We fit projectors in meeting rooms and lecture halls with suspended ceilings. We want our own motorised ceiling lift that hides the projector in the void, lowers it for showing and brings it down for service.

1. Carry a projector of up to 25 kg, hung upside down, with nothing yielding at 1.5 times that load.
2. Lower it by at least 1,300 mm, in under a minute each way.
3. Hang from a concrete slab and stow, projector included, in a void 600 mm deep from slab to ceiling underside. Everything in the void must pass through a 480 mm square ceiling opening. When stowed, the opening must look closed and its cut edge must be covered.
4. Take our usual projector: about 360 x 190 x 100 mm with its lens, with four M4 to M6 inserts on a 180 x 126 mm rectangle. The fitter must be able to aim it 15 degrees each way in tilt and in roll, and lock it.
5. Stay level, not swing, and hold at any height with the power off.
6. Bring a mains lead and a signal lead, 5 to 7 mm thick with their plugs fitted, down to the projector without snagging.
7. Run on 220 V, 50 Hz, with the metal around the mains wiring earthed. It answers to a wall switch, a radio handset and the projector's 12 V trigger.
8. Weigh no more than 15 kg without the projector, because two fitters lift it overhead.
9. Work in a dry, dusty void, a few runs a day.
10. We need 1,000 a year, as a middle-priced trade product. The maker is a small sheet-metal works that assembles by hand. It can pay for only a few small press or moulding tools, and buys motors and power supplies ready made.

# The design

**What carries and what guides**

The payload is 25 kg, or 245 N. I allow 75 N for the tray, panel and moving guides, so the drive lifts 320 N. It has to travel 1,300 mm and then fold into a shallow space above a 480 mm opening.

Telescopic columns would guide well. But with tubes 230 mm long and 60 mm of overlap, each stage adds only 170 mm, so I would need eight closely fitted moving stages. Scissors do the same job with flat links. A screw that squeezes the scissors loses at the fold: with seven crosses at 4.85 degrees it must push 320 x 7 / tan 4.85° = 26 kN. So I split the work. Two straps carry the load at 160 N each, and two scissor stacks only keep the tray level and stop it swinging.

**Seven crosses around a housing**

The frame is 444 x 334 mm, to pass the opening. That leaves room for links of 356 mm between end holes. The drive housing sits between the stacks and is 236 mm wide, so the 10 mm cross rods may come in to 125 mm from the middle, which leaves 2 mm beside the housing. At that point a cross is √(356² − 250²) = 253.4 mm high; folded it is 30.1 mm. Seven crosses give 7 x 223.3 = 1,563 mm between hard stops. Six would give 1,340 mm, and about 1,280 mm once the limit switches have taken their margin, which is too little.

Pinning one end of each stack to the frame is the usual way. Then the other end would travel to 73 mm from the middle, inside the housing. So both ends run in slots, and a short centring link from the rail's middle to the quarter point of the end link keeps the stack central.

The inner links are clamped to the cross rods and form stiff frames against sway. The outer links turn on 8 mm shoulders in 8.4 mm holes. Links are aluminium 5052, 18 x 4 mm. In steel, the 28 long links alone would add nearly 4 kg. The rods are 6061 bar, tapped M5 at each end.

**Drum and motor side by side**

A tubular motor inside the drum would be neat, but at this torque I expect one about 450 mm long, and the stacks are 290 mm apart. So a 52 mm planetary gear motor lies beside the drum and drives it through module 2 gears, 27 teeth to 35. Their 62 mm centre distance leaves 4 mm between the motor's body and the strap flanges.

The straps are polyester webbing, 35 x 0.8 mm, wound in layers on a 40 mm drum between 64 mm acetal flanges. The full coil has a radius of 29.4 mm, so the drum needs 320 x 0.0294 = 9.4 N m, or about 10.4 with friction. At the motor that is 10.4 x 27/35 = 8.0 N m, against a rating of 13. At 19 rpm on the motor the drum turns at 14.7 rpm, and the straps run at 33 to 45 mm/s. About two turns stay on the drum at full drop.

A spring-applied brake on the motor holds the load without power. Hall pulses stop the tray at a taught height. Two limit switches, one pressed by a top link and one by the top rod, break the inputs of the motor's bridge, so the controller's program can't drive past them.

**Tray, aiming and panel**

A folded channel on the tray takes the projector's load out to the straps, 208 mm apart. Its bending moment is 245 x 208/4 = 12.7 N m, which gives about 30 MPa. Under the tray, two steel forks straddle a 40 mm square tube at right angles. Each turns 20 degrees each way and locks with screws in curved slots. Four slotted arms reach the inserts.

The closure panel is 1.2 mm aluminium, 500 mm square, so it laps the opening by 10 mm all round. It hangs on four M6 rods whose nuts level it against the ceiling.

**Leads that fold with the stack**

Plastic guides on every second rod hold each lead. The leads snap in sideways, so plugs needn't pass, and turn there in loops of 35 mm radius. The mains lead into the housing is gripped by two glands, so it can't sag into the folding rods.

**How it is made**

Frame, tray, housing and brackets are laser cut, bent and powder coated. Frame and tray are 2 mm aluminium 5052, to save weight. All these sheet parts need one bend radius for each thickness, corner reliefs, and slots with play for the coat. Clinch nuts replace welded ones. The 24,000 inner and outer links a year justify a blanking die for each of their two outlines; the 4,000 end links and 4,000 centring links are laser cut. The 12,000 cable guides justify a small mould without slides. Rivets and shoulder screws are cold headed, the drum is turned from stock tube, and the gears are turned and hobbed. Strap flanges are cut from acetal sheet. The motor, power supply, switches, bearings, straps, glands and standard fasteners are bought.

**Order of assembly**

Nuts, studs and standoffs are pressed into the sheet parts. The drum is built up with its wheel, flanges and wound straps, then goes under the frame between its end walls. The motor follows on its bracket, and slots in the roof set the backlash. After wiring, the cover slides up over the straps. The links are riveted flat into crosses, joined through the rods in a jig, and pinned to frame and tray. Then the straps are bolted to the tray, and the rest of the projector bracket is fitted to the fork already under it. On site the fitters set four M8 anchors, hang the lift, mount the projector, fit the panel and dress the leads.

**Check against the brief**

1. Load: to be tested. The hand sums are low; an arm sees about 79 MPa with a level 25 kg load, or 119 at 1.5 times, against a 235 MPa yield. Aimed at 15 degrees, the upper arms carry more, and that sum is still to be done. At 1.5 times, with 15 kg for the lift, each ceiling stud takes (368 + 147)/4 = 129 N. The aluminium frame then sees about 48 MPa in its rails, which sag 0.7 mm, and 65 at its corners, where the studs sit 16 mm from the rails. If only two studs bore, the corners would see 129, against a 160 MPa yield. The tray is spared, as the steel channel on it takes the projector's load.
2. Travel and time: met. About 1,500 mm between the switches, where 1,300 is asked, in at most 1,500/33 = 45 s of the 60 allowed.
3. Opening: met, at about 451 x 404 mm over gland and lugs against 480 square, and the panel covers its edge by 10 mm. Void: to be tested. As drawn it takes 66 + 268 + 250 = 584 mm, and the panel rods let out another 23. But play in the pivots may let the stack fold almost 60 mm further before the upper switch opens, and then the lift needs longer studs. The first sample must settle this.
4. Projector: met, but for the lock. Tilt and roll are 20 degrees each way, and at 15 degrees in both the projector clears panel and tray by at least 10 mm. For that, the panel hangs 250 mm under the tray. At 224 mm the projector would meet it at 16.8 degrees of tilt alone, and at 15 in both. At 20 in both it meets the tray. With the arms pointing straight out, inserts nearer than about 100 mm to the centre bring the arms' tails against the yoke, so small projectors need them swung aside. That the locking screws hold 25 kg when tilted isn't shown; their tightening torque has to be worked out.
5. Level, steady, holding: both straps wind on one drum and the brake is spring applied. Sway and holding are to be tested, and so is how level the tray stays when the projector's weight lies off the straps' line.
6. Leads: guided over the whole travel; snagging is to be tested.
7. Supply and control: the bought supply turns 220 V into 24 V and gives 72 W, twice the motor's 36. Earth studs sit on frame, housing walls, cover and tray. Earth continuity and the control functions are to be tested.
8. Mass: not shown yet, against 15 kg. I estimate 14.0 kg for the parts and 0.5 for the leads, which leaves 0.5 for the catch and the second switch named below. In steel, frame and tray would add about 2 x 330 cm³ x 5.2 g/cm³ = 3.4 kg and break the limit. It is still close, so the first sample must be weighed with both fitted. If it is too heavy, a cover in aluminium would save about 0.6 kg.
9. Duty and dust: to be tested. Nothing is sealed, but the motor works at about 60 % of its rated torque.
10. Volume and tooling: it takes two link dies, one small mould, and heading tools for the rivet and the two shoulder screws. Tools and price: not costed, so whether the works can afford them and sell at a middle price has to be worked out before release.

Two weak spots need a cure. There is no fall arrester, so a catch must lock the drum itself if it overspeeds after a gear, key or gearbox breaks; its strength, room and mass have to be worked out. If the straps went slack at the lower stop, the end links would bend under a full load, so a second switch between the first and that stop must cut the supply to motor and brake. Its place in the housing has to be worked out, and how the lift is run up again once it has opened. Three more points stay open. With pivot play, the upper switch may open only 6 to 10 mm before the stack is solid. At 45 mm/s the tray covers 6 mm in 0.13 s, so a thin pad on the link that presses the switch must open it sooner, unless the brake proves quicker. Gear pitting at the motor's full torque has to be calculated, and the gears hardened if it calls for that. The current fed back when a full load is lowered must be worked out too, as the board may need a braking resistor. All three also need watching on the first sample.

The model below has neither the catch nor the second switch yet, and both hold up its release.

design.py (build123d, millimetres) builds the pieces and their assembly, and ends with product, the parts list, where each made piece names the folder of its shop programs. Its other words: bodies: what moves as one, the first standing still; joins: how the copies of a body hold; joints: a tree, each at 0 in the pose drawn; stops: copies that meet at the end of a range; loops: pins that close a linkage; couples: gears, screws, belts and cables; followers: pushed along until they touch; cables: drawn only; order: each copy with the way it comes from, and how far; show: about six seconds of the product at work; stands: false if it is held, hung or bolted down; mounted: what a wall, door or bench holds; slings: cloth or cord fast to two bodies; carries: the load of its use; yearly: how many are made in a year; spec: the ratings, loads, sizes and flows of such a product. Part 1 of 2:

FILE: design.py
"""Motorised ceiling lift for a projector: two straps carry the tray, two scissor stacks guide it."""
from math import acos, cos, degrees, radians, sin, sqrt, tan

from build123d import *


THIN, SHEET, PLATE = 1.2, 2, 4  # stock; every bend has an inside radius of one thickness
CLEAR = {3: 3.4, 4: 4.5, 5: 5.5, 6: 6.6, 8: 9}  # clearance holes
CLINCH = {4: (5.4, 7.9, 2), 5: (6.4, 8.7, 2), 6: (8.7, 11, 4)}  # self-clinching nuts: hole, body, height
SIDES = (-1, 1)
CORNERS = [(i, j) for i in SIDES for j in SIDES]
BASE = (Align.CENTER, Align.CENTER, Align.MIN)

# Scissors
STAGES, LINK, LINK_W, ANGLE = 7, 356, 18, 11.6
BOSS_D, NECK_R = 23, 6
SPAN, PITCH = LINK / 2 * cos(radians(ANGLE)), LINK * sin(radians(ANGLE))
ROD_D, ROD_Y, ROD_TAP = 10, 145, 16
PIN_D, PIN_M, PIN_HEAD, PIN_THREAD, SHOULDER = 8, 5, 12, 14, 6.2
SCREW_HEAD_H, SCREW_HEAD_R, SOCKET, SOCKET_DEPTH, RIVET_HEAD_H, RIVET_HEAD_R = 3, 2, 4, 2.5, 2.5, 0.5
RIVET_TAIL, RIVET_TAIL_H = 7.5, 2
RUN_HOLE, FAST_HOLE, NYLON = 8.4, 5.3, 1.6
OUTER_Y = ROD_Y + PLATE + NYLON
CENTRING_Y = OUTER_Y + PLATE + NYLON
EYE_D, EYE_W, EYE_BORE, EYE_SEAT, EYE_Y = 36, 14, 9.9, 3, 72  # cable guides; the rod's coat makes the bore 0.22 tight
EYE_R, EYE_SLOT, EYE_ARC, EYE_SLIT, LOOP_R = 11.3, 7.6, 30, 4.4, 35  # for a lead of 5 to 7, bent no tighter than 5 diameters
SPAN_MIN = 125  # the slider pins at the inner ends of their slots
PITCH_MIN, PITCH_MAX = 30.1, sqrt(LINK**2 - (2 * SPAN_MIN) ** 2)

# Top frame and tray
PAN_X, PAN_Y, RAIL_H, PIVOT_H, SLOT_X = 222, 167, 25, 13, 182
END_X, END_Y = 204, 118
STUD_AT, STUD_L, SLAB = (208, 151), 90, 66  # close to the rails, which spares the aluminium corners
DROP_IN, DROP_IN_THREAD, STUD_IN = (10, 30), 13, 10  # each stud is screwed into an M8 drop-in anchor in the slab
FRAME_TIE_Z, BOND_Y = -15, -40
STRIP_L, STRIP_GRIP, STRIP_WALL = 24, 5, 1.2  # edge strips, where the tied leads leave the end flange
TRAY_Z = 250  # the projector clears the panel at 15 degrees of tilt and roll together
TOP_Z = TRAY_Z + 2 * PIVOT_H + STAGES * PITCH
ROOF_Z = TOP_Z - SHEET
SLIDER_SHOULDER = PAN_Y + NYLON + 0.6 - ROD_Y - PLATE

# Drive housing, measured down from the frame's underside
HOUSE_X, HOUSE_Y, HOUSE_SIDE, HOUSE_H, HOUSE_FLAT = 118, 138, 58, 81, 45
TAB, ROOF_TAB_X, ROOF_TAB_W, SIDE_TAB_Z, SIDE_TAB_W = 24, 82, 40, 34, 30
TAB_Y = HOUSE_Y - 15
SIGHT_HOLE = (-6, -63)
GLAND_D, GLAND_HOLE, GLAND_TAB, NOTCH = 16, 16.5, 56, (26, 47)  # M16 glands; the mains lead's sits on a long tab of the front wall
MAINS_Y, EYELET_D = -99, 28  # a second gland, in an eyelet on the end flange's edge, holds that lead midway between the folded rods
CONTROL_AT = (-95, -87)  # the control lead leaves through the roof, clear of the scissors
STRAP_W, STRAP_T, STRAP_Y, STRAP_SLOT = 35, 0.8, 104, 6
GUIDE, GUIDE_SLIT, GUIDE_HOLES = (38, 48), 2, 24

# Drive: a gear motor turns the drum through a pair of spur gears
DRUM_D, DRUM_BORE, DRUM_Y, DRUM_Z, DRUM_SLOT = 40, 24, 133, -40, (STRAP_W + 2, 4)
FLANGE_D, SPOOL_W, BORE_PLAY, BULB = 64, 36, 0.2, 8
CIRCLIP, GROOVE_W = (37.5, 47, 1.75), 1.85  # DIN 471 for a 40 shaft
FLANGE_YS = [j * STRAP_Y + k * (SPOOL_W + SHEET) / 2 for j in SIDES for k in SIDES]
CIRCLIPS = [(j * STRAP_Y + k * (SPOOL_W / 2 + SHEET), k) for j, k in CORNERS if (j, k) != (1, -1)]  # the wheel backs the fourth flange
COIL_R = DRUM_D / 2 + 10 * STRAP_T  # ten turns at this height, two at the lower stop
DRUM_X = -COIL_R - STRAP_T / 2
MODULE, WHEEL_TEETH, PINION_TEETH, FACE, BACKLASH = 2, 35, 27, 10, 0.2
WHEEL_HUB, PINION_HUB, DRIVE_PIN, SET_SCREW_Z = (52, 14), (28, 10), (6, 50), 14.5
WHEEL_Y = STRAP_Y - SPOOL_W / 2 - SHEET
DRIVE_PIN_Z = FACE + WHEEL_HUB[1] / 2
MOTOR_D, GEARBOX_L, MOTOR_L, BRAKE_L = 52, 80, 85, 30
MOTOR_FLANGE, PILOT, MOTOR_HOLES = (57, 10), (38.1, 1.6), 47.14  # the gearbox's square NEMA 23 output flange, tapped M5
SHAFT, KEY, KEYWAY = (12, 25), (4, 16), 7.8  # DIN 6885 key
KEYWAY_W = KEY[0] + 0.1  # a slip fit: the load always bears on one flank, and the set screw on the key
MOTOR_X, MOTOR_Y = DRUM_X + MODULE * (WHEEL_TEETH + PINION_TEETH) / 2, WHEEL_Y - FACE - 2 * PLATE
CRADLE_W, CRADLE_L, CRADLE_HOLES, MESH_SLOT, ROOF_BEAM = 64, 62, (22, 50), 7.5, (44, 148)
BEARING, CHAMFER, PIN_COLLAR = (10, 26, 8), 0.5, 14  # ball bearing 6000
IDLER_GAP = HOUSE_Y - SHEET - DRUM_Y
JOURNAL, SEAT = BEARING[0] + 0.005, BEARING[1] - 0.01  # k5 and M7

# Electrics
BOARD, BOARD_HOLES, BOARD_R, BOARD_T, BOARD_AT, STANDOFF = (46, 100), (38, 92), 3, 1.6, (-90, -10), 10
SOCKETS = {"supply": (-17, 33), "motor": (-6, 43), "sensor": (18.5, -24), "limits": (18.5, -38), "keys": (3, -45), "trigger": (-9.5, -45)}  # from the board's middle
SUPPLY, SUPPLY_AT, SUPPLY_HOLES = (40, 160, 32), (88, 30), 120
SWITCH, SWITCH_OFFSET, SWITCH_HOLES, BUSH, PLUNGER, OVERTRAVEL = (17.5, 49, 24), 10.5, (25.4, 15), (12, 13), (8.3, 22.4), 5.5  # Z-15 pattern
SWITCH_NUT, UPPER_LIMIT_AT, LOWER_LIMIT_Y, LIMIT_LEAD, LEAD_HOLE = (14, 3), (-10, 146), -96, (-85, 70), 12
LOWER_LIMIT_X = SPAN_MIN - ROD_D / 2 - PLUNGER[1] + 3  # the top rod presses it in 3 at the lower stop; the top link presses the other about as far at the upper stop
LOOM_XS, LOOM_Y, LANE = (0, -56), -66, 2.6  # two ties hold the wires under the roof, one on each side of the drum
FRAME_EARTH, WALL_EARTH, COVER_EARTH, TRAY_EARTH = (58, -75), (8, -10), (100, -42), (-115, -45)

# On and under the tray
BEAM_W, BEAM_H, BEAM_Y = 54, 20, 135
ANCHOR_W, ANCHOR_Y, ANCHOR_H, ANCHOR_HOLES, SPACER_D = 44, 21, 26, 26, 10
SPARE_AT, TIE_AT, TIE_PITCH, TIE_HOLE = (42, 55), (-86, -24), 15, 9
GROMMET_AT, GROMMET_D = (62, 95), 45  # passes HDMI, VGA and IEC plugs
LOOP_H, LOOP_ANGLE = 130, 55  # the slack of the projector's leads stands in an arch of LOOP_R; its far leg drops into the grommet
SLACK_AT, SLACK_H, SLACK_FALL = (-75, 131), 46, 8  # where the leads from the scissors begin their S on the tray
LUG_X, LUG_YS, LUG_END = 203, (130, 148), 85
HANG_AT, HANG_L = (188, 189), 275
PANEL = 500
MOUNT_L, MOUNT_W, MOUNT_TOP, MOUNT_H = 70, 24, 28, 13
GIMBAL_Z, LOCK_R, SWING = 211, 21, 20
KNUCKLE, KNUCKLE_WALL, KNUCKLE_END = 40, 5, 7.5
FORK_W, FORK_TAPER, HANGER_DROP, YOKE_DROP, YOKE_RISE, BRACKET_HOLES = 36, 6, 15, 35, 28, 20
SPIDER_D, SPIDER_T, SPIDER_R, ARM_W, ARM_SLOT, INSERT_R, ARM_ANGLE = 120, 5, 50, 20, (20, 65), 110, 35
ARM_ANGLES = (ARM_ANGLE, 180 - ARM_ANGLE, 180 + ARM_ANGLE, -ARM_ANGLE)
SPIDER_Z = GIMBAL_Z - YOKE_DROP
FOOT = 8  # spacers hold a flat case clear of the spider plate
BOLT_Z = TRAY_Z + 2 * SHEET + ANCHOR_H
CASE, CASE_AT, LENS_AT = (312, 190, 102), (5, 4, 66), (70, 119)  # the projector


def section(t, *points):
    """The cross-section of bent sheet, from the corners of its middle line."""
    line = [Vector(p) for p in points]
    ways = [(b - a).normalized() for a, b in zip(line, line[1:])]
    with BuildSketch() as bent:
        with BuildLine():
            at = line[0]
            for corner, before, after in zip(line[1:], ways, ways[1:]):
                setback = 1.5 * t * tan(radians(before.get_angle(after)) / 2)
                flat = Line(at, corner - before * setback)
                at = TangentArc(flat @ 1, corner + after * setback, tangent=before) @ 1
            Line(at, line[-1])
        trace(line_width=t)
    return bent.sketch


def channel(width, height):
    """The section of a U of 2 mm sheet, by its outside sizes."""
    u, v = width / 2 - SHEET / 2, SHEET / 2
    return section(SHEET, (-u, height), (-u, v), (u, v), (u, height))


def pierce(points, d, plane=Plane.XY):
    """A sketch of holes."""
    with BuildSketch(plane) as holes:
        with Locations(*points):
            Circle(d / 2)
    return holes.sketch


def polar(r, angle):
    return r * cos(radians(angle)), r * sin(radians(angle))


def make_pan():
    """What frame and tray share: two slotted rails, two end flanges and four ears."""
    with BuildPart() as pan:
        with BuildSketch(Plane.YZ):
            add(channel(2 * PAN_Y, RAIL_H))
        extrude(amount=PAN_X, both=True)
        with BuildSketch():
            with GridLocations(2 * PAN_X, 0, 2, 1):
                RectangleRounded(2 * (PAN_X - END_X + 3 * SHEET), 2 * (END_Y + SHEET), 0.9)
        extrude(amount=SHEET, mode=Mode.SUBTRACT)
        with BuildSketch(Plane.XZ):
            add(channel(2 * END_X, RAIL_H))
        extrude(amount=END_Y, both=True)
        with BuildSketch(Plane.XZ):
            with Locations((0, PIVOT_H)):
                Circle(RUN_HOLE / 2)
                with GridLocations(SPAN_MIN + SLOT_X, 0, 2, 1):
                    SlotOverall(SLOT_X - SPAN_MIN + PIN_D, RUN_HOLE)
        extrude(amount=PAN_Y, both=True, mode=Mode.SUBTRACT)
    return pan.part


ROOF_SCREWS = [(i * ROOF_TAB_X, j * TAB_Y) for i, j in CORNERS]
BOARD_SCREWS = [(BOARD_AT[0] + i * BOARD_HOLES[0] / 2, BOARD_AT[1] + j * BOARD_HOLES[1] / 2) for i, j in CORNERS]
STUDS = [(i * STUD_AT[0], j * STUD_AT[1]) for i, j in CORNERS]
LUG_SCREWS = [(i * LUG_X, j * y) for i, j in CORNERS for y in LUG_YS]
ANCHOR_SCREWS = [(i * ANCHOR_HOLES / 2, j * STRAP_Y) for j in SIDES for i in SIDES]
GUIDE_SCREWS = [(i * GUIDE_HOLES / 2, j * STRAP_Y) for j in SIDES for i in SIDES]
BRACKET_SCREWS = [(i * BRACKET_HOLES / 2, 0) for i in SIDES]
HANGERS = [(i * HANG_AT[0], j * HANG_AT[1]) for i, j in CORNERS]
CRADLE_SCREWS = [(i * BRACKET_HOLES / 2, MOTOR_Y - y) for i in SIDES for y in CRADLE_HOLES]  # x from the motor's axis
MOTOR_SCREWS = [(i * MOTOR_HOLES / 2, j * MOTOR_HOLES / 2) for i, j in CORNERS]
SUPPLY_SCREWS = [(SUPPLY_AT[0], SUPPLY_AT[1] + j * SUPPLY_HOLES / 2) for j in SIDES]
LOOM_HOLES = [(x, LOOM_Y + j * TIE_PITCH / 2) for x in LOOM_XS for j in SIDES]
SWITCH_SCREWS = [(LOWER_LIMIT_X - SWITCH_HOLES[1], LOWER_LIMIT_Y + SWITCH_OFFSET + j * SWITCH_HOLES[0] / 2) for j in SIDES]


def make_top_frame():
    with BuildPart() as frame:
        add(make_pan(), rotation=(180, 0, 0))
        eyelet = [(MAINS_Y, -RAIL_H)]
        extrude(pierce(eyelet, EYELET_D, Plane.YZ.offset(END_X)), -SHEET)
        for points, d in [(STUDS, CLEAR[8]), (ROOF_SCREWS, CLEAR[5]), (BOARD_SCREWS, 4.2), ([FRAME_EARTH], 4), (SUPPLY_SCREWS, CLEAR[3]),
                          (SWITCH_SCREWS, CLEAR[4]), ([UPPER_LIMIT_AT], BUSH[0] + 0.5), ([LIMIT_LEAD], LEAD_HOLE), ([CONTROL_AT], GLAND_HOLE), (LOOM_HOLES, TIE_HOLE)]:
            extrude(pierce(points, d), -SHEET, mode=Mode.SUBTRACT)
        with BuildSketch():  # the gears' backlash is set in these slots
            with Locations(*[(MOTOR_X + x, y) for x, y in CRADLE_SCREWS]):
                SlotOverall(MESH_SLOT, CLEAR[5])
        extrude(amount=-SHEET, mode=Mode.SUBTRACT)
        ties = [(j * EYE_Y + i * TIE_PITCH / 2, FRAME_TIE_Z) for i, j in CORNERS]
        for points, d in (ties, TIE_HOLE), ([(BOND_Y, FRAME_TIE_Z)], 4), (eyelet, GLAND_HOLE):
            extrude(pierce(points, d, Plane.YZ), END_X, mode=Mode.SUBTRACT)
    return frame.part


def make_tray():
    with BuildPart() as tray:
        add(make_pan())
        spare = [(i * SPARE_AT[0], j * SPARE_AT[1]) for i, j in CORNERS]
        tie = [(TIE_AT[0], TIE_AT[1] + j * TIE_PITCH / 2) for j in SIDES]
        for points, d in (LUG_SCREWS, CLINCH[5][0]), (ANCHOR_SCREWS + BRACKET_SCREWS + spare, CLEAR[5]), (tie, TIE_HOLE), ([GROMMET_AT], GROMMET_D), ([TRAY_EARTH], 4):
            extrude(pierce(points, d), SHEET, mode=Mode.SUBTRACT)
    return tray.part


def housing_line(inset, top):
    """The housing's outline, so far inside its skin."""
    half = [(HOUSE_X - inset, top), (HOUSE_X - inset, inset - HOUSE_SIDE), (HOUSE_FLAT, inset - HOUSE_H)]
    return [(-x, z) for x, z in half] + half[::-1]


def make_wall(side, holes, right_tab=TAB):
    """An end wall of the housing, with tabs for the frame and the cover. Its outer face is y = 0."""
    face, edge = Plane.XZ.offset(min(side, 0) * SHEET), HOUSE_X - THIN
    with BuildPart() as wall:
        with BuildSketch(face):
            Polygon(*housing_line(THIN + 0.5, -0.5), align=None)
            fillet(vertices(), 3)
            with Locations(*[(i * ROOF_TAB_X, 0) for i in SIDES]):
                RectangleRounded(ROOF_TAB_W + 2 * SHEET, 6 * SHEET, 0.9, mode=Mode.SUBTRACT)
            with Locations(*[(i * edge, -SIDE_TAB_Z) for i in SIDES]):
                RectangleRounded(6 * SHEET, SIDE_TAB_W + 2 * SHEET, 0.9, mode=Mode.SUBTRACT)
            for at, d in *holes, ((DRUM_X, DRUM_Z), CLEAR[6]), (WALL_EARTH, 4):
                with Locations(at):
                    Circle(d / 2, mode=Mode.SUBTRACT)
        extrude(amount=SHEET)
        mid, tip, screw = -side * SHEET / 2, -side * TAB, side * (TAB_Y - HOUSE_Y)
        for i in SIDES:
            with BuildSketch(Plane.YZ.offset(i * ROOF_TAB_X)):
                add(section(SHEET, (mid, -4 * SHEET), (mid, -SHEET / 2), (tip, -SHEET / 2)))
            extrude(amount=ROOF_TAB_W / 2, both=True)
            with BuildSketch(Plane.XY.offset(-SIDE_TAB_Z)):
                add(section(SHEET, (i * (edge - 4 * SHEET), mid), (i * (edge - SHEET / 2), mid), (i * (edge - SHEET / 2), -side * right_tab if i > 0 else tip)))
            extrude(amount=SIDE_TAB_W / 2, both=True)
        extrude(pierce([(i * ROOF_TAB_X, screw) for i in SIDES], CLINCH[5][0]), -SHEET, mode=Mode.SUBTRACT)
        extrude(pierce([(screw, -SIDE_TAB_Z)], CLINCH[4][0], Plane.YZ), edge, both=True, mode=Mode.SUBTRACT)
    return wall.part


def make_gland_wall():
    """The front wall. It carries the mains gland, so that the cover comes down without the lead."""
    with BuildPart() as wall:
        add(make_wall(-1, [(SIGHT_HOLE, 6)], GLAND_TAB))
        extrude(pierce([(HOUSE_Y + MAINS_Y, -SIDE_TAB_Z)], GLAND_HOLE, Plane.YZ), HOUSE_X, mode=Mode.SUBTRACT)
    return wall.part


def make_idler_wall():
    return make_wall(1, [])


def make_cover():
    with BuildPart() as cover:
        with BuildSketch(Plane.XZ):
            add(section(THIN, *housing_line(THIN / 2, -0.5)))
        extrude(amount=HOUSE_Y, both=True)
        with BuildSketch(Plane.XY.offset(-HOUSE_H)):
            with GridLocations(0, 2 * STRAP_Y, 1, 2):
                RectangleRounded(STRAP_SLOT, STRAP_W + 6, 2)
            add(pierce(GUIDE_SCREWS, CLEAR[4]))
        extrude(amount=2 * THIN, mode=Mode.SUBTRACT)
        extrude(pierce([(j * TAB_Y, -SIDE_TAB_Z) for j in SIDES], CLEAR[4], Plane.YZ), HOUSE_X, both=True, mode=Mode.SUBTRACT)
        with BuildSketch(Plane.YZ):
            with Locations((MAINS_Y, 0)):
                RectangleRounded(NOTCH[0], 2 * NOTCH[1], 3)
        extrude(amount=HOUSE_X, mode=Mode.SUBTRACT)
        extrude(pierce([COVER_EARTH], 4, Plane.YZ), HOUSE_X, mode=Mode.SUBTRACT)
    return cover.part


def make_link(length, holes, bosses=()):
    with BuildPart() as link:
        with BuildSketch():
            SlotCenterToCenter(length, LINK_W)
            for i in bosses:
                with Locations((i * length / 2, 0)):
                    Circle(BOSS_D / 2)
                fillet(vertices().filter_by(lambda v: 0 < length / 2 - i * v.X < BOSS_D / 2), NECK_R)
            for x, d in holes:
                with Locations((x, 0)):
                    Circle(d / 2, mode=Mode.SUBTRACT)
        extrude(amount=PLATE)
    return link.part


INNER_HOLES = [(k * LINK / 2, FAST_HOLE) for k in (-1, 0, 1)]
OUTER_HOLES = [(k * LINK / 2, RUN_HOLE) for k in (-1, 0, 1)]
END_HOLES = OUTER_HOLES + [(-LINK / 4, FAST_HOLE)]
CENTRING_HOLES = [(-LINK / 8, RUN_HOLE), (LINK / 8, CLINCH[5][0])]


def make_inner_link():
    return make_link(LINK, INNER_HOLES)


def make_outer_link():
    return make_link(LINK, OUTER_HOLES, SIDES)


def make_end_link():
    return make_link(LINK, END_HOLES, [1])


def make_centring_link():
    """From the middle of a rail to the quarter point of an end link: it keeps the stack centred."""
    return make_link(LINK / 4, CENTRING_HOLES)


def make_cross_rod(half=ROD_Y):
    with BuildPart() as rod:
        Cylinder(ROD_D / 2, 2 * half)
        with Locations(*[Plane((0, 0, j * half), z_dir=(0, 0, j)) for j in SIDES]):
            Hole(PIN_M / 2, ROD_TAP)
            Hole(2.1, ROD_TAP + 3)
    return rod.part


def make_end_rod():
    return make_cross_rod(ROD_Y + PLATE)


def make_pivot_screw(shoulder=SHOULDER):
    """An M5 shoulder screw; z = 0 is the shoulder's seat."""
    with BuildPart() as screw:
        with Locations((0, 0, shoulder)):
            Cylinder(PIN_HEAD / 2, SCREW_HEAD_H, align=BASE)
        fillet(edges().group_by(Axis.Z)[-1], SCREW_HEAD_R)
        Cylinder(PIN_D / 2, shoulder, align=BASE)
        with Locations((0, 0, -PIN_THREAD)):
            Cylinder(PIN_M / 2, PIN_THREAD, align=BASE)
        with BuildSketch(Plane.XY.offset(shoulder + SCREW_HEAD_H)):
            RegularPolygon(SOCKET / 2, 6, major_radius=False)
        extrude(amount=-SOCKET_DEPTH, mode=Mode.SUBTRACT)
    return screw.part


def make_slider_pin():
    return make_pivot_screw(SLIDER_SHOULDER)


def make_pivot_rivet(tail=RIVET_TAIL, tail_h=RIVET_TAIL_H):
    """A shoulder rivet as set; z = 0 is the shoulder's seat."""
    with BuildPart() as rivet:
        with Locations((0, 0, SHOULDER)):
            Cylinder(PIN_HEAD / 2, RIVET_HEAD_H, align=BASE)
        fillet(edges().group_by(Axis.Z)[-1], RIVET_HEAD_R)
        Cylinder(PIN_D / 2, SHOULDER, align=BASE)
        with Locations((0, 0, -PLATE)):
            Cylinder(PIN_M / 2, PLATE, align=BASE)
        with Locations((0, 0, -PLATE - tail_h)):
            Cylinder(tail / 2, tail_h, align=BASE)
    return rivet.part


EYE_OUTLINE = [(EYE_D / 2, -EYE_W / 2), (EYE_D / 2 - 0.7, EYE_W / 2), (EYE_BORE / 2 + CHAMFER, EYE_W / 2), (EYE_BORE / 2, EYE_W / 2 - 1)]

def make_cable_guide():
    """A cup, pushed on its rod. A lead snaps sideways through the slit and lies along the rod in the window, so its plugs needn't pass."""
    bore, rim, half = EYE_BORE / 2, EYE_D / 2, EYE_W / 2
    with BuildPart() as guide:
        with BuildSketch(Plane.XZ):
            room = [(bore + 1.9, -half), (bore + 2.1, half - SHEET), (rim - 2.6, half - SHEET), (rim - SHEET, -half)]
            Polygon(*EYE_OUTLINE, (bore, half - 1 - EYE_SEAT), (bore + 0.3, -half), *room, align=None)
            for corner, r in (EYE_OUTLINE[1], 2), (room[1], 1), (room[2], 1):
                fillet(vertices().sort_by_distance(corner)[0], r)
        revolve(axis=Axis.Z)
        with BuildSketch():
            SlotArc(Edge.make_circle(EYE_R, start_angle=-90 - EYE_ARC, end_angle=-90 + EYE_ARC), EYE_SLOT)
        extrude(amount=half, mode=Mode.SUBTRACT)
        with BuildSketch(Plane.YZ.rotated((0, 0, EYE_ARC - 90)).offset(EYE_R)):
            Trapezoid(EYE_SLIT + 0.5, EYE_W, 89)
        extrude(amount=rim, mode=Mode.SUBTRACT)
    return guide.part

def make_drum():
    """Along z, with the wheel's end at +z. Each strap passes out through a slot, and the pin sewn into its end stays inside."""
    with BuildPart() as drum:
        Cylinder(DRUM_D / 2, 2 * DRUM_Y)
        Hole(DRUM_BORE / 2)
        with Locations(*[Plane((0, 0, j * DRUM_Y), z_dir=(0, 0, j)) for j in SIDES]):
            Hole(SEAT / 2, BEARING[2])
        chamfer(edges().filter_by(lambda e: e.geom_type == GeomType.CIRCLE and abs(e.arc_center.Z) > DRUM_Y - 1), CHAMFER)
        for z, way in CIRCLIPS:
            add(make_ring(CIRCLIP[0], DRUM_D, GROOVE_W, min(z, z + way * GROOVE_W)), mode=Mode.SUBTRACT)
        with BuildSketch(Plane.YZ):
            with GridLocations(0, 2 * STRAP_Y, 1, 2):
                SlotOverall(*DRUM_SLOT, rotation=90)
        extrude(amount=-DRUM_D, mode=Mode.SUBTRACT)
        extrude(pierce([(0, WHEEL_Y - DRIVE_PIN_Z)], DRIVE_PIN[0], Plane.YZ), DRUM_D, both=True, mode=Mode.SUBTRACT)
    return drum.part


def make_drum_flange():
    return make_ring(DRUM_D + BORE_PLAY, FLANGE_D, SHEET, -SHEET / 2)


def make_gear(teeth, hub, bore):
    """A 20 degree involute spur gear with a tooth on +x; the hub points to +z."""
    pitch = MODULE * teeth / 2
    base, tip, root = pitch * cos(radians(20)), pitch + MODULE, pitch - 1.25 * MODULE

    def half(r):
        """Half a tooth's angle at that radius."""
        roll = [tan(a) - a for a in (acos(base / pitch), acos(min(base / r, 1)))]
        return 90 / teeth + degrees(roll[0] - roll[1] - BACKLASH / 2 / pitch)

    with BuildPart() as gear:
        with BuildSketch():
            with BuildLine():
                for at in [360 * k / teeth for k in range(teeth)]:
                    left, right = ([polar(r, at + i * half(r)) for r in (root, pitch - MODULE, pitch, tip)] for i in SIDES)
                    for flank in left, right:
                        Line(*flank[:2])
                        ThreePointArc(*flank[1:])
                    RadiusArc(right[-1], left[-1], tip)
                    RadiusArc(polar(root, at + 360 / teeth - half(root)), right[0], root)
            make_face()
        extrude(amount=FACE)
        Cylinder(hub[0] / 2, FACE + hub[1], align=BASE)
        Hole(bore / 2)
        chamfer(edges().filter_by(GeomType.CIRCLE).group_by(Axis.Z)[-1], CHAMFER)
    return gear.part


def make_wheel():
    with BuildPart() as wheel:
        add(make_gear(WHEEL_TEETH, WHEEL_HUB, DRUM_D + BORE_PLAY))
        extrude(pierce([(0, DRIVE_PIN_Z)], DRIVE_PIN[0], Plane.YZ), WHEEL_HUB[0], both=True, mode=Mode.SUBTRACT)
    return wheel.part


def make_pinion():
    with BuildPart() as pinion:
        add(make_gear(PINION_TEETH, PINION_HUB, SHAFT[0]))
        Box(KEYWAY, KEYWAY_W, FACE + PINION_HUB[1], align=(Align.MIN, Align.CENTER, Align.MIN), mode=Mode.SUBTRACT)
        extrude(pierce([(0, SET_SCREW_Z)], 5, Plane.YZ), PINION_HUB[0], mode=Mode.SUBTRACT)
    return pinion.part


def make_motor_bracket():
    """An angle under the roof; y = 0 is the motor's flange."""
    mid, foot = PLATE / 2, DRUM_Z - CRADLE_W / 2
    with BuildPart() as bracket:
        with BuildSketch(Plane.YZ):
            add(section(PLATE, (-CRADLE_L, -mid), (mid, -mid), (mid, foot)))
        extrude(amount=CRADLE_W / 2, both=True)
        fillet(edges().filter_by(Axis.Y).group_by(Axis.Z)[0], 8)
        for points, d in ([(0, 0)], PILOT[0] + 0.3), (MOTOR_SCREWS, CLEAR[5]):
            extrude(pierce([(x, DRUM_Z + z) for x, z in points], d, Plane.XZ), -PLATE, mode=Mode.SUBTRACT)
        extrude(pierce([(x, y - MOTOR_Y) for x, y in CRADLE_SCREWS], CLINCH[5][0]), -PLATE, mode=Mode.SUBTRACT)
    return bracket.part


def make_roof_beam():
    """Carries the gears' force from the motor bracket out to the rails."""
    with BuildPart() as beam:
        with BuildSketch(Plane.XZ):
            add(channel(ROOF_BEAM[0], BEAM_H))
        extrude(amount=ROOF_BEAM[1], both=True)
        chamfer(edges().filter_by(Axis.X).group_by(Axis.Z)[-1], BEAM_H / 2)
        extrude(pierce(CRADLE_SCREWS, CLEAR[5]), SHEET, mode=Mode.SUBTRACT)
    return beam.part


def make_idler_pin():
    """z = 0 is the wall."""
    with BuildPart() as pin:
        Cylinder(PIN_COLLAR / 2, IDLER_GAP, align=BASE)
        Cylinder(JOURNAL / 2, IDLER_GAP + BEARING[2], align=BASE)
        chamfer(edges().group_by(Axis.Z)[-1], CHAMFER)
        Hole(3)
    return pin.part


def make_strap_guide():
    """Keeps a strap off the cover's edge and under the frame's middle as the coil shrinks."""
    with BuildPart() as guide:
        with BuildSketch():
            RectangleRounded(*GUIDE, 4)
            SlotOverall(STRAP_W + 4, GUIDE_SLIT, rotation=90, mode=Mode.SUBTRACT)
            with GridLocations(GUIDE_HOLES, 0, 2, 1):
                Circle(CLEAR[4] / 2, mode=Mode.SUBTRACT)
        extrude(amount=SHEET)
    return guide.part


def make_board():
    with BuildPart() as board:
        with BuildSketch():
            RectangleRounded(*BOARD, BOARD_R)
            with GridLocations(*BOARD_HOLES, 2, 2):
                Circle(1.6, mode=Mode.SUBTRACT)
        extrude(amount=BOARD_T)
    return board.part


def make_beam():
    """Carries the bracket's load out to the strap anchors."""
    with BuildPart() as beam:
        with BuildSketch(Plane.XZ):
            add(channel(BEAM_W, BEAM_H))
        extrude(amount=BEAM_Y, both=True)
        for points, d in (ANCHOR_SCREWS, CLEAR[5]), (BRACKET_SCREWS, CLINCH[5][0]):
            extrude(pierce(points, d), SHEET, mode=Mode.SUBTRACT)
    return beam.part


def make_strap_anchor():
    with BuildPart() as anchor:
        with BuildSketch(Plane.YZ):
            add(channel(2 * ANCHOR_Y, ANCHOR_H + 10))
        extrude(amount=ANCHOR_W / 2, both=True)
        fillet(edges().filter_by(Axis.Y).group_by(Axis.Z)[-1], 8)
        extrude(pierce([(0, ANCHOR_H)], CLEAR[6], Plane.XZ), ANCHOR_Y, both=True, mode=Mode.SUBTRACT)
        extrude(pierce([(i * ANCHOR_HOLES / 2, 0) for i in SIDES], CLINCH[5][0]), SHEET, mode=Mode.SUBTRACT)
    return anchor.part


def make_corner_lug():
    """In the tray's coordinates, about its own middle plane: turned over, it fits the next corner."""
    (x, y), inner = HANG_AT, LUG_X - 13
    with BuildPart() as lug:
        with BuildSketch():
            Polygon((inner, LUG_END), (PAN_X, LUG_END), (PAN_X, PAN_Y), (x, y + 18), (x - 18, y), (inner, PAN_Y - 2), align=None)
            fillet(vertices().filter_by(lambda v: v.Y > PAN_Y), 10)
            fillet(vertices().filter_by(lambda v: v.Y < PAN_Y + 1), 3)
        extrude(amount=PLATE / 2, both=True)
        for points, d in ([(LUG_X, v) for v in LUG_YS], CLEAR[5]), ([HANG_AT], CLEAR[6]):
            extrude(pierce(points, d), PLATE, both=True, mode=Mode.SUBTRACT)
    return lug.part


def make_panel():
    with BuildPart() as panel:
        with BuildSketch():
            RectangleRounded(PANEL, PANEL, 1.5)
        extrude(amount=THIN)
    return panel.part


def make_rod_mount():
    """A bridge whose feet are spot welded on the panel."""
    half = [(MOUNT_L / 2, SHEET / 2), (MOUNT_TOP / 2, SHEET / 2), (MOUNT_TOP / 2, MOUNT_H - SHEET / 2)]
    with BuildPart() as mount:
        with BuildSketch(Plane.XZ):
            add(section(SHEET, *[(-x, z) for x, z in half], *half[::-1]))
        extrude(amount=MOUNT_W / 2, both=True)
        Hole(CLINCH[6][0] / 2)
    return mount.part


def make_fork(height, pivot, lock):
    """A U that straddles the knuckle, with a pivot hole and a curved locking slot in each leg. The tips taper, so that the two forks pass at any roll and tilt."""
    side, shoulder = FORK_W / 2, pivot + FORK_TAPER
    tip = side - (height - shoulder) * tan(radians(SWING))
    with BuildPart() as fork:
        with BuildSketch(Plane.YZ):
            add(channel(KNUCKLE + 2 * SHEET, height))
        extrude(amount=side, both=True)
        with BuildSketch(Plane.XZ):
            half = [(side, 0), (side, shoulder), (tip, height)]
            Polygon(*half, *[(-x, z) for x, z in half[::-1]], align=None)
            fillet(vertices().group_by(Axis.Y)[-1], 5)
            with Locations((0, pivot)):
                Circle(CLEAR[5] / 2, mode=Mode.SUBTRACT)
                reach = SWING - (CLEAR[5] - 5) / 2 / radians(LOCK_R)
                SlotArc(Edge.make_circle(LOCK_R, start_angle=lock - reach, end_angle=lock + reach), CLEAR[5], mode=Mode.SUBTRACT)
        extrude(amount=KNUCKLE, both=True, mode=Mode.INTERSECT)
    return fork.part


def make_hanger():
    drop = TRAY_Z - GIMBAL_Z
    with BuildPart() as hanger:
        add(make_fork(drop + HANGER_DROP, drop, 270), rotation=(180, 0, 90))
        extrude(pierce(BRACKET_SCREWS, CLEAR[5]), -SHEET, mode=Mode.SUBTRACT)
    return hanger.part


def make_yoke():
    with BuildPart() as yoke:
        add(make_fork(YOKE_DROP + YOKE_RISE, YOKE_DROP, 90))
        extrude(pierce(BRACKET_SCREWS, CLEAR[5]), SHEET, mode=Mode.SUBTRACT)
    return yoke.part


def make_knuckle():
    """Square tube between hanger and yoke; z = 0 is the pivots' height."""
    with BuildPart() as knuckle:
        with BuildSketch(Plane.XY.offset(-KNUCKLE_END)):
            RectangleRounded(KNUCKLE, KNUCKLE, 2 * KNUCKLE_WALL)
            offset(amount=-KNUCKLE_WALL, mode=Mode.SUBTRACT)
        extrude(amount=LOCK_R + 2 * KNUCKLE_END)
        for plane in Plane.XZ, Plane.YZ:
            extrude(pierce([(0, 0), (0, LOCK_R)], 5, plane), KNUCKLE, both=True, mode=Mode.SUBTRACT)
    return knuckle.part


SPIDER_HOLES = BRACKET_SCREWS + [polar(SPIDER_R, a) for a in ARM_ANGLES]


def make_spider_plate():
    with BuildPart() as plate:
        Cylinder(SPIDER_D / 2, SPIDER_T, align=BASE)
        extrude(pierce(SPIDER_HOLES, 5), SPIDER_T, mode=Mode.SUBTRACT)
    return plate.part


def make_arm():
    """Reaches one of the projector's inserts, M4 to M6; the origin is that hole."""
    near, far = ARM_SLOT
    with BuildPart() as arm:
        with BuildSketch():
            SlotCenterPoint((-far / 2, 0), (0, 0), ARM_W)
            SlotCenterPoint((-(near + far) / 2, 0), (-near, 0), CLEAR[5], mode=Mode.SUBTRACT)
            Circle(CLEAR[6] / 2, mode=Mode.SUBTRACT)
        extrude(amount=PLATE)
    return arm.part


# Bought parts

def make_ring(bore, outside, height, z=0):
    with BuildPart() as ring:
        with BuildSketch(Plane.XY.offset(z)):
            Circle(outside / 2)
            Circle(bore / 2, mode=Mode.SUBTRACT)
        extrude(amount=height)
    return ring.part


def make_stud(d, length, z=0):
    with BuildPart() as stud:
        with Locations((0, 0, z)):
            Cylinder(d / 2, length, align=BASE)
    return stud.part


def make_screw(d, length, head=None):
    """ISO 7380 button head, unless a head is given."""
    across, high = head or {3: (5.7, 1.65), 4: (7.6, 2.2), 5: (9.5, 2.75), 6: (10.5, 3.3)}[d]
    with BuildPart() as screw:
        Cylinder(across / 2, high, align=BASE)
        fillet(edges().group_by(Axis.Z)[-1], d / 2.5)
        add(make_stud(d, length, -length))
    return screw.part


def make_nut(d, flats, height):
    with BuildPart() as nut:
        with BuildSketch():
            RegularPolygon(flats / 2, 6, major_radius=False)
            Circle(d / 2, mode=Mode.SUBTRACT)
        extrude(amount=height)
    return nut.part


def make_clinch_nut(d):
    hole, body, height = CLINCH[d]
    with BuildPart() as nut:
        add(make_ring(d, body, height))
        add(make_ring(d, hole, 0.9, -0.9))
    return nut.part


def make_gland():
    with BuildPart() as gland:
        add(make_nut(9, 19, 3.5))
        add(make_ring(9, GLAND_D, 15, -8))
        add(make_ring(9, 21.2, 19.5, 5.5))
    return gland.part


def make_drop_in_anchor():
    """z = 0 is its mouth, flush with the slab."""
    with BuildPart() as anchor:
        add(make_stud(*DROP_IN))
        add(make_stud(8, DROP_IN_THREAD), mode=Mode.SUBTRACT)
    return anchor.part


def make_grommet(hole):
    with BuildPart() as grommet:
        add(make_ring(hole - 5, hole + 3, 3 * SHEET, -SHEET))
        add(make_ring(hole, hole + 3, SHEET), mode=Mode.SUBTRACT)
    return grommet.part


def make_cable_tie():
    with BuildPart() as tie:
        with BuildSketch(Plane.YZ):
            RectangleRounded(9, 10, 1, align=(Align.CENTER, Align.MIN))
            loop = faces()[0]
            offset(amount=1.3)
            add(loop, mode=Mode.SUBTRACT)
        extrude(amount=2.4, both=True)
    return tie.part


def make_edge_strip():
    """A U along y that grips the sheet; z = 0 is the sheet's edge."""
    with BuildPart() as strip:
        with BuildSketch(Plane.XZ):
            with Locations((0, -STRIP_WALL)):
                RectangleRounded(SHEET + 2 * STRIP_WALL, STRIP_GRIP + STRIP_WALL, 1, align=BASE[1:])
            Rectangle(SHEET, STRIP_GRIP, align=BASE[1:], mode=Mode.SUBTRACT)
        extrude(amount=STRIP_L / 2, both=True)
    return strip.part


def make_motor():
    """Gearbox, motor and brake in line; z = 0 is the flange, the body points to -z."""
    with BuildPart() as motor:
        add(make_stud(MOTOR_D, GEARBOX_L, -GEARBOX_L))
        add(make_stud(MOTOR_D - 1, MOTOR_L, -GEARBOX_L - MOTOR_L))
        add(make_stud(MOTOR_D, BRAKE_L, -GEARBOX_L - MOTOR_L - BRAKE_L))
        add(make_stud(*PILOT))
        with BuildSketch():
            RectangleRounded(MOTOR_FLANGE[0], MOTOR_FLANGE[0], 4)
            add(pierce(MOTOR_SCREWS, 5), mode=Mode.SUBTRACT)
        extrude(amount=-MOTOR_FLANGE[1])
    return motor.part


def make_motor_shaft():
    """With its key, on +x."""
    with BuildPart() as shaft:
        add(make_stud(SHAFT[0] - 0.02, SHAFT[1] - PILOT[1], PILOT[1]))
        with BuildSketch(Plane.YZ):
            with Locations((0, SHAFT[1] - 1 - KEY[1] / 2)):
                SlotOverall(KEY[1], KEY[0] - 0.02, rotation=90)
        extrude(amount=KEYWAY - 0.3)
    return shaft.part


def make_circlip():
    with BuildPart() as clip:
        add(make_ring(*CIRCLIP))
        Box(DRUM_D, 3, CIRCLIP[2], align=(Align.MIN, Align.CENTER, Align.MIN), mode=Mode.SUBTRACT)
    return clip.part


def make_supply():
    """z = 0 is its base."""
    with BuildPart() as supply:
        Box(*SUPPLY, align=BASE)
        extrude(pierce([(0, j * SUPPLY_HOLES / 2) for j in SIDES], 3), 8, mode=Mode.SUBTRACT)
    return supply.part


def make_switch():
    """z = 0 is the shoulder of its M12 x 1 bush."""
    with BuildPart() as switch:
        with Locations((0, SWITCH_OFFSET, -SWITCH[2])):
            Box(*SWITCH, align=BASE)
        add(make_ring(PLUNGER[0] + 0.1, *BUSH))
        holes = [(SWITCH_OFFSET + j * SWITCH_HOLES[0] / 2, -SWITCH_HOLES[1]) for j in SIDES]
        extrude(pierce(holes, 4.2, Plane.YZ), SWITCH[0], both=True, mode=Mode.SUBTRACT)
    return switch.part


def make_plunger():
    return make_stud(PLUNGER[0], PLUNGER[1] - OVERTRAVEL, OVERTRAVEL)


def make_strap_coil():
    """The turns of a strap that lie on the drum, and its end with the sewn-in pin. They are a spiral, drawn as rings."""
    hub, bulb = DRUM_D / 2, (BULB - DRUM_BORE) / 2 - 0.3
    with BuildPart() as coil:
        with BuildSketch():
            Circle(COIL_R)
            Circle(hub, mode=Mode.SUBTRACT)
            for turn in range(1, round((COIL_R - hub) / STRAP_T)):
                with BuildLine():
                    CenterArc((0, 0), hub + turn * STRAP_T, -160, 320)
                trace(line_width=0.1, mode=Mode.SUBTRACT)
            with Locations((bulb, 0)):
                Circle(BULB / 2)
                Rectangle(hub + bulb + STRAP_T, 2 * STRAP_T, align=(Align.MAX, Align.CENTER))
        extrude(amount=STRAP_W / 2, both=True)
    return coil.part


def make_strap():
    """The free length, from the coil down to a sewn loop; z = 0 is the loop's middle."""
    with BuildPart() as strap:
        with BuildSketch(Plane.XZ):
            Rectangle(STRAP_T, ROOF_Z + DRUM_Z - BOLT_Z, align=(Align.CENTER, Align.MIN))
            Rectangle(2 * STRAP_T, 45, align=(Align.CENTER, Align.MIN))
            Circle(SPACER_D / 2 + STRAP_T)
            Circle(SPACER_D / 2, mode=Mode.SUBTRACT)
        extrude(amount=STRAP_W / 2, both=True)
    return strap.part


def make_projector():
    with BuildPart() as case:
        with BuildSketch(Plane(CASE_AT)):
            RectangleRounded(*CASE[:2], 22)
        extrude(amount=CASE[2])
        fillet(edges().filter_by(Plane.XY), 10)
        extrude(pierce([polar(INSERT_R, a) for a in ARM_ANGLES], 4, Plane.XY.offset(SPIDER_Z - FOOT)), -10, mode=Mode.SUBTRACT)
    return case.part


def make_projector_lens():
    """The lens barrel, with the grille that runs from it round the case."""
    front = CASE_AT[0] - CASE[0] / 2
    with BuildPart() as lens:
        with BuildSketch(Plane(CASE_AT).offset(14)):
            RectangleRounded(CASE[0] + 2, CASE[1] + 2, 23)
        extrude(amount=60)
        with BuildSketch(Plane.XZ.offset(-LENS_AT[0])):
            with Locations((front - 20, CASE_AT[2] + 44)):
                RectangleRounded(576, 60, 12)
        extrude(amount=CASE[1], mode=Mode.INTERSECT)
        with BuildSketch(Plane((front, *LENS_AT))):
            Polygon((20, 0), (20, 44), (-32, 44), (-32, 42), (-44, 41), (-44, 35), (-36, 33), (-36, 25), (-32, 22), (-36, 0), align=None)
        revolve(axis=Axis((0, *LENS_AT), (1, 0, 0)))
        add(make_projector(), mode=Mode.SUBTRACT)
    return lens.part


# Places

def level(k):
    return TOP_Z - PIVOT_H - k * PITCH


def outward(x, y, z, side, slope=0):
    """At y on that side, with its z pointing outward and its x falling to the right by slope."""
    return Pos(x, side * y, z) * Rot(0, slope, 0) * Rot(-90 * side, 0, 0)


def sideways(side, x, y, z, way=1):
    """On the housing's left or right wall, pointing out of it or into it."""
    return Pos(side * x, y, ROOF_Z + z) * Rot(0, 90 * side * way, 0)


def down(x, y, z):
    return Pos(x, y, z) * Rot(180, 0, 0)


def on_drum(y, side=1):
    return outward(DRUM_X, side * y, ROOF_Z + DRUM_Z, side)


def on_motor(y):
    return outward(MOTOR_X, y, ROOF_Z + DRUM_Z, 1)


CROSSES = [level(s + 0.5) for s in range(STAGES)]
RODS = [at for s in range(STAGES) for at in ((SPAN, level(s)), (-SPAN, level(s + 1)))]  # two to each pair of inner links
END_RODS = [(-SPAN, level(0)), (SPAN, level(STAGES))]
QUARTERS = [(-SPAN / 2, level(0.25)), (SPAN / 2, level(STAGES - 0.25))]
CENTRES = [(0, level(0)), (0, level(STAGES))]
GUIDE_RODS = [k for k in range(1, 2 * STAGES - 1) if k % 4 in (2, 3)]
SLIDERS = [RODS[0], RODS[-1], *END_RODS]
BOARD_Z, FLOOR_Z = TOP_Z - STANDOFF, ROOF_Z - HOUSE_H
EARTHS = [(down(*FRAME_EARTH, TOP_Z), SHEET), *[(outward(WALL_EARTH[0], -HOUSE_Y, ROOF_Z + WALL_EARTH[1], -j), SHEET) for j in SIDES],
          (sideways(1, HOUSE_X, *COVER_EARTH, -1), THIN), (sideways(1, END_X - SHEET, BOND_Y, FRAME_TIE_Z + SHEET), SHEET),
          (Pos(*TRAY_EARTH, TRAY_Z), SHEET)]  # each with its sheet's thickness
GLANDS = [sideways(1, HOUSE_X - THIN, MAINS_Y, -SIDE_TAB_Z), sideways(1, END_X, MAINS_Y, SHEET - RAIL_H), Pos(*CONTROL_AT, TOP_Z)]

UPPER_LIMIT, LOWER_LIMIT = down(*UPPER_LIMIT_AT, TOP_Z), sideways(1, LOWER_LIMIT_X, LOWER_LIMIT_Y, -SWITCH[0] / 2)
GIMBAL_SCREWS = [Rot(0, 0, a) * outward(0, KNUCKLE / 2 + SHEET, GIMBAL_Z + r, j) for a in (90, 0) for r in (0, LOCK_R) for j in SIDES]

if __name__ == "__main__":
    inner, outer, end, centring = make_inner_link(), make_outer_link(), make_end_link(), make_centring_link()
    rod, end_rod, guide = make_cross_rod(), make_end_rod(), make_cable_guide()
    pivot, slider, rivet = make_pivot_screw(), make_slider_pin(), make_pivot_rivet()
    flange, idler, coil, strap, anchor = make_drum_flange(), make_idler_pin(), make_strap_coil(), make_strap(), make_strap_anchor()
    lug, mount, arm, gland = make_corner_lug(), make_rod_mount(), make_arm(), make_gland()

    washer8, washer5 = make_ring(8.4, 16, NYLON), make_ring(5.3, 10, 1)
    nut8, nut6, nut4 = make_nut(8, 13, 6.8), make_nut(6, 10, 5.2), make_nut(4, 7, 3.2)
    clinch4, clinch5, clinch6 = (make_clinch_nut(d) for d in CLINCH)
    m3, m4, m5, short_m5, long_m5 = make_screw(3, 8), make_screw(4, 8), make_screw(5, 10), make_screw(5, 8), make_screw(5, 12)
    assembly = Compound(children=[
        Pos(0, 0, TOP_Z) * make_top_frame(),  # Top frame-1
        *[Pos(*at, TOP_Z + SLAB + STUD_IN) * make_stud(8, STUD_L, -STUD_L) for at in STUDS],  # Ceiling stud
        *[place * washer8 for at in STUDS for place in (Pos(*at, TOP_Z), down(*at, ROOF_Z))],  # Stud washer
        *[place * nut8 for at in STUDS for place in (Pos(*at, TOP_Z + 1.6), down(*at, ROOF_Z - 1.6))],  # Stud nut
        *[down(*at, TOP_Z + SLAB) * nut8 for at in STUDS],  # Ceiling nut
        *[Pos(*at, TOP_Z + SLAB) * make_drop_in_anchor() for at in STUDS],  # Ceiling anchor
        Pos(0, -HOUSE_Y, ROOF_Z) * make_gland_wall(),  # Gland wall-1
        Pos(0, HOUSE_Y, ROOF_Z) * make_idler_wall(),  # Idler wall-1
        *[down(*at, ROOF_Z - SHEET) * clinch5 for at in ROOF_SCREWS],  # Wall nut
        *[Pos(*at, TOP_Z) * short_m5 for at in ROOF_SCREWS],  # Wall screw
        Pos(0, 0, ROOF_Z) * make_cover(),  # Cover-1
        *[sideways(i, HOUSE_X - THIN - SHEET, j * TAB_Y, -SIDE_TAB_Z, -1) * clinch4 for i, j in CORNERS],  # Cover nut
        *[sideways(i, HOUSE_X, j * TAB_Y, -SIDE_TAB_Z) * m4 for i, j in CORNERS],  # Cover screw
        *[place * gland for place in GLANDS],  # Cable gland
        *[place * down(0, 0, -SHEET) * make_nut(GLAND_D, 22, 5) for place in GLANDS],  # Gland nut
        down(*BOARD_AT, BOARD_Z) * make_board(),  # Control board-1
        *[down(*at, TOP_Z) * make_ring(3, 4.2, STANDOFF) for at in BOARD_SCREWS],  # Standoff
        *[down(*at, BOARD_Z - BOARD_T) * m3 for at in BOARD_SCREWS],  # Board screw
        down(*SUPPLY_AT, ROOF_Z) * make_supply(),  # Power supply-1
        *[Pos(*at, TOP_Z) * m3 for at in SUPPLY_SCREWS],  # Supply screw
        UPPER_LIMIT * make_switch(),  # Upper limit switch-1
        LOWER_LIMIT * make_switch(),  # Lower limit switch-1
        *[place * make_plunger() for place in (UPPER_LIMIT, LOWER_LIMIT)],  # Switch plunger
        down(*UPPER_LIMIT_AT, ROOF_Z) * make_nut(BUSH[0], *SWITCH_NUT),  # Bush nut-1
        *[Pos(*at, TOP_Z) * make_screw(4, 25) for at in SWITCH_SCREWS],  # Switch screw
        *[down(*at, ROOF_Z - SWITCH[0]) * nut4 for at in SWITCH_SCREWS],  # Switch nut
        Pos(*LIMIT_LEAD, ROOF_Z) * make_grommet(LEAD_HOLE),  # Roof grommet-1
        *[place * make_stud(4, 15) for place, t in EARTHS],  # Earth stud
        *[place * Pos(0, 0, t) * make_ring(4.3, 8, 0.8) for place, t in EARTHS],  # Earth washer
        *[place * Pos(0, 0, t + z) * nut4 for place, t in EARTHS for z in (0.8, 4)],  # Earth nut
        Pos(MOTOR_X, MOTOR_Y, ROOF_Z) * make_motor_bracket(),  # Motor bracket-1
        Pos(MOTOR_X, 0, TOP_Z) * make_roof_beam(),  # Roof beam-1
        *[down(MOTOR_X + x, y, ROOF_Z - PLATE) * clinch5 for x, y in CRADLE_SCREWS],  # Bracket nut
        *[Pos(MOTOR_X + x, y, TOP_Z + SHEET) * long_m5 for x, y in CRADLE_SCREWS],  # Bracket screw
        on_motor(MOTOR_Y) * make_motor(),  # Motor-1
        on_motor(MOTOR_Y) * make_motor_shaft(),  # Motor shaft-1
        *[on_motor(MOTOR_Y + PLATE) * Pos(*at) * long_m5 for at in MOTOR_SCREWS],  # Motor screw
        on_motor(WHEEL_Y - FACE) * make_pinion(),  # Pinion-1
        on_motor(WHEEL_Y - FACE + SET_SCREW_Z) * Rot(0, 90, 0) * Pos(0, 0, KEYWAY - 0.3 + 6) * make_stud(5, 6, -6),  # Set screw-1
        on_drum(0) * make_drum(),  # Drum-1
        on_drum(WHEEL_Y, -1) * make_wheel(),  # Wheel-1
        on_drum(WHEEL_Y - DRIVE_PIN_Z) * Rot(0, 90, 0) * make_stud(*DRIVE_PIN, -DRIVE_PIN[1] / 2),  # Drive pin-1
        *[on_drum(j * DRUM_Y, -j) * make_ring(15.3, *BEARING[1:]) for j in SIDES],  # Bearing outer ring
        *[on_drum(j * DRUM_Y, -j) * make_ring(BEARING[0], 15.1, BEARING[2]) for j in SIDES],  # Bearing inner ring
        *[on_drum(j * (HOUSE_Y - SHEET), -j) * idler for j in SIDES],  # Idler pin
        *[on_drum(j * HOUSE_Y, j) * make_screw(6, 12) for j in SIDES],  # Idler screw
        *[on_drum(y) * flange for y in FLANGE_YS],  # Drum flange
        *[on_drum(y, way) * make_circlip() for y, way in CIRCLIPS],  # Circlip
        *[on_drum(j * STRAP_Y) * coil for j in SIDES],  # Strap coil
        *[Pos(0, j * STRAP_Y, BOLT_Z) * strap for j in SIDES],  # Strap
        *[Pos(0, j * STRAP_Y, FLOOR_Z + THIN) * make_strap_guide() for j in SIDES],  # Strap guide
        *[down(*at, FLOOR_Z) * m4 for at in GUIDE_SCREWS],  # Guide screw
        *[Pos(*at, FLOOR_Z + THIN + SHEET) * nut4 for at in GUIDE_SCREWS],  # Guide nut
        *[outward(0, ROD_Y, z, j, -ANGLE) * inner for z in CROSSES for j in SIDES],  # Inner link
        *[outward(0, OUTER_Y, z, j, ANGLE) * outer for z in CROSSES[1:-1] for j in SIDES],  # Outer link
        *[outward(0, OUTER_Y, CROSSES[-e], j, ANGLE + 180 * e) * end for e in (0, 1) for j in SIDES],  # End link
        *[outward(x / 2, CENTRING_Y, (z + CENTRES[e][1]) / 2, j, 180 * e - ANGLE) * centring for e, (x, z) in enumerate(QUARTERS) for j in SIDES],  # Centring link
        *[outward(x, 0, z, 1) * rod for x, z in RODS],  # Cross rod
        *[outward(x, 0, z, 1) * end_rod for x, z in END_RODS],  # End rod
        *[outward(RODS[k][0], -j * EYE_Y, RODS[k][1], -1) * guide for k in GUIDE_RODS for j in SIDES],  # Cable guide
        *[outward(0, ROD_Y + PLATE, z, j) * rivet for z in CROSSES for j in SIDES],  # Pivot rivet
        *[outward(x, OUTER_Y + PLATE, z, j) * rivet for x, z in QUARTERS for j in SIDES],  # Pivot rivet
        *[outward(0, ROD_Y + PLATE, z, j) * washer8 for z in CROSSES for j in SIDES],  # Rivet washer
        *[outward(x, OUTER_Y + PLATE, z, j) * washer8 for x, z in QUARTERS for j in SIDES],  # Rivet washer
        *[outward(x, ROD_Y + PLATE, z, j) * pivot for x, z in RODS[1:-1] for j in SIDES],  # Pivot screw
        *[outward(x, CENTRING_Y + PLATE + 1, z, j) * pivot for x, z in CENTRES for j in SIDES],  # Pivot screw
        *[outward(x, CENTRING_Y + PLATE, z, j) * washer5 for x, z in CENTRES for j in SIDES],  # Centre washer
        *[outward(x, ROD_Y + PLATE, z, j) * washer8 for x, z in RODS[1:-1] + END_RODS for j in SIDES],  # Pivot washer
        *[outward(x, CENTRING_Y, z, j) * Rot(180, 0, 0) * clinch5 for x, z in CENTRES for j in SIDES],  # Pivot nut
        *[outward(x, ROD_Y + PLATE, z, j) * slider for x, z in SLIDERS for j in SIDES],  # Slider pin
        *[outward(x, PAN_Y + 0.3, z, j) * washer8 for x, z in SLIDERS for j in SIDES],  # Slider washer
        Pos(0, 0, TRAY_Z) * make_tray(),  # Tray-1
        Pos(*GROMMET_AT, TRAY_Z) * make_grommet(GROMMET_D),  # Grommet-1
        Pos(*TIE_AT, TRAY_Z) * make_cable_tie(),  # Cable tie-1
        *[Pos(END_X - SHEET, j * EYE_Y, TOP_Z + FRAME_TIE_Z) * Rot(0, 90, 0) * make_cable_tie() for j in SIDES],  # Cable tie
        *[down(x, LOOM_Y, TOP_Z) * make_cable_tie() for x in LOOM_XS],  # Cable tie
        *[Pos(END_X - SHEET / 2, j * EYE_Y, TOP_Z - RAIL_H) * make_edge_strip() for j in SIDES],  # Edge strip
        Pos(0, 0, TRAY_Z + SHEET) * make_beam(),  # Beam-1
        *[Pos(0, j * STRAP_Y, TRAY_Z + 2 * SHEET) * anchor for j in SIDES],  # Strap anchor
        *[Pos(*at, TRAY_Z + 3 * SHEET) * clinch5 for at in ANCHOR_SCREWS],  # Anchor nut
        *[down(*at, TRAY_Z) * m5 for at in ANCHOR_SCREWS],  # Anchor screw
        *[outward(0, STRAP_Y - ANCHOR_Y + SHEET, BOLT_Z, j) * make_ring(6.2, SPACER_D, 2 * (ANCHOR_Y - SHEET)) for j in SIDES],  # Strap spacer
        *[outward(0, STRAP_Y + ANCHOR_Y, BOLT_Z, j) * make_screw(6, 55, (10, 6)) for j in SIDES],  # Strap bolt
        *[outward(0, ANCHOR_Y - STRAP_Y, BOLT_Z, -j) * make_nut(6, 10, 7) for j in SIDES],  # Strap nut
        *[Pos(0, 0, TRAY_Z - PLATE / 2) * Rot(90 - 90 * j, 90 - 90 * i, 0) * lug for i, j in CORNERS],  # Corner lug
        *[Pos(*at, TRAY_Z + SHEET) * clinch5 for at in LUG_SCREWS],  # Lug nut
        *[down(*at, TRAY_Z - PLATE) * m5 for at in LUG_SCREWS],  # Lug screw
        *[Pos(*at, THIN + 2 + HANG_L) * make_stud(6, HANG_L, -HANG_L) for at in HANGERS],  # Threaded rod
        *[place * nut6 for at in HANGERS for place in (Pos(*at, TRAY_Z), down(*at, TRAY_Z - PLATE))],  # Levelling nut
        *[Pos(*at, THIN + MOUNT_H) * nut6 for at in HANGERS],  # Lock nut
        *[Pos(*at, THIN) * mount for at in HANGERS],  # Rod mount
        *[down(*at, THIN + MOUNT_H - SHEET) * clinch6 for at in HANGERS],  # Mount nut
        Pos(0, 0, 0) * make_panel(),  # Closure panel-1
        Pos(0, 0, TRAY_Z) * make_hanger(),  # Hanger-1
        *[Pos(*at, TRAY_Z + 2 * SHEET) * clinch5 for at in BRACKET_SCREWS],  # Hanger nut
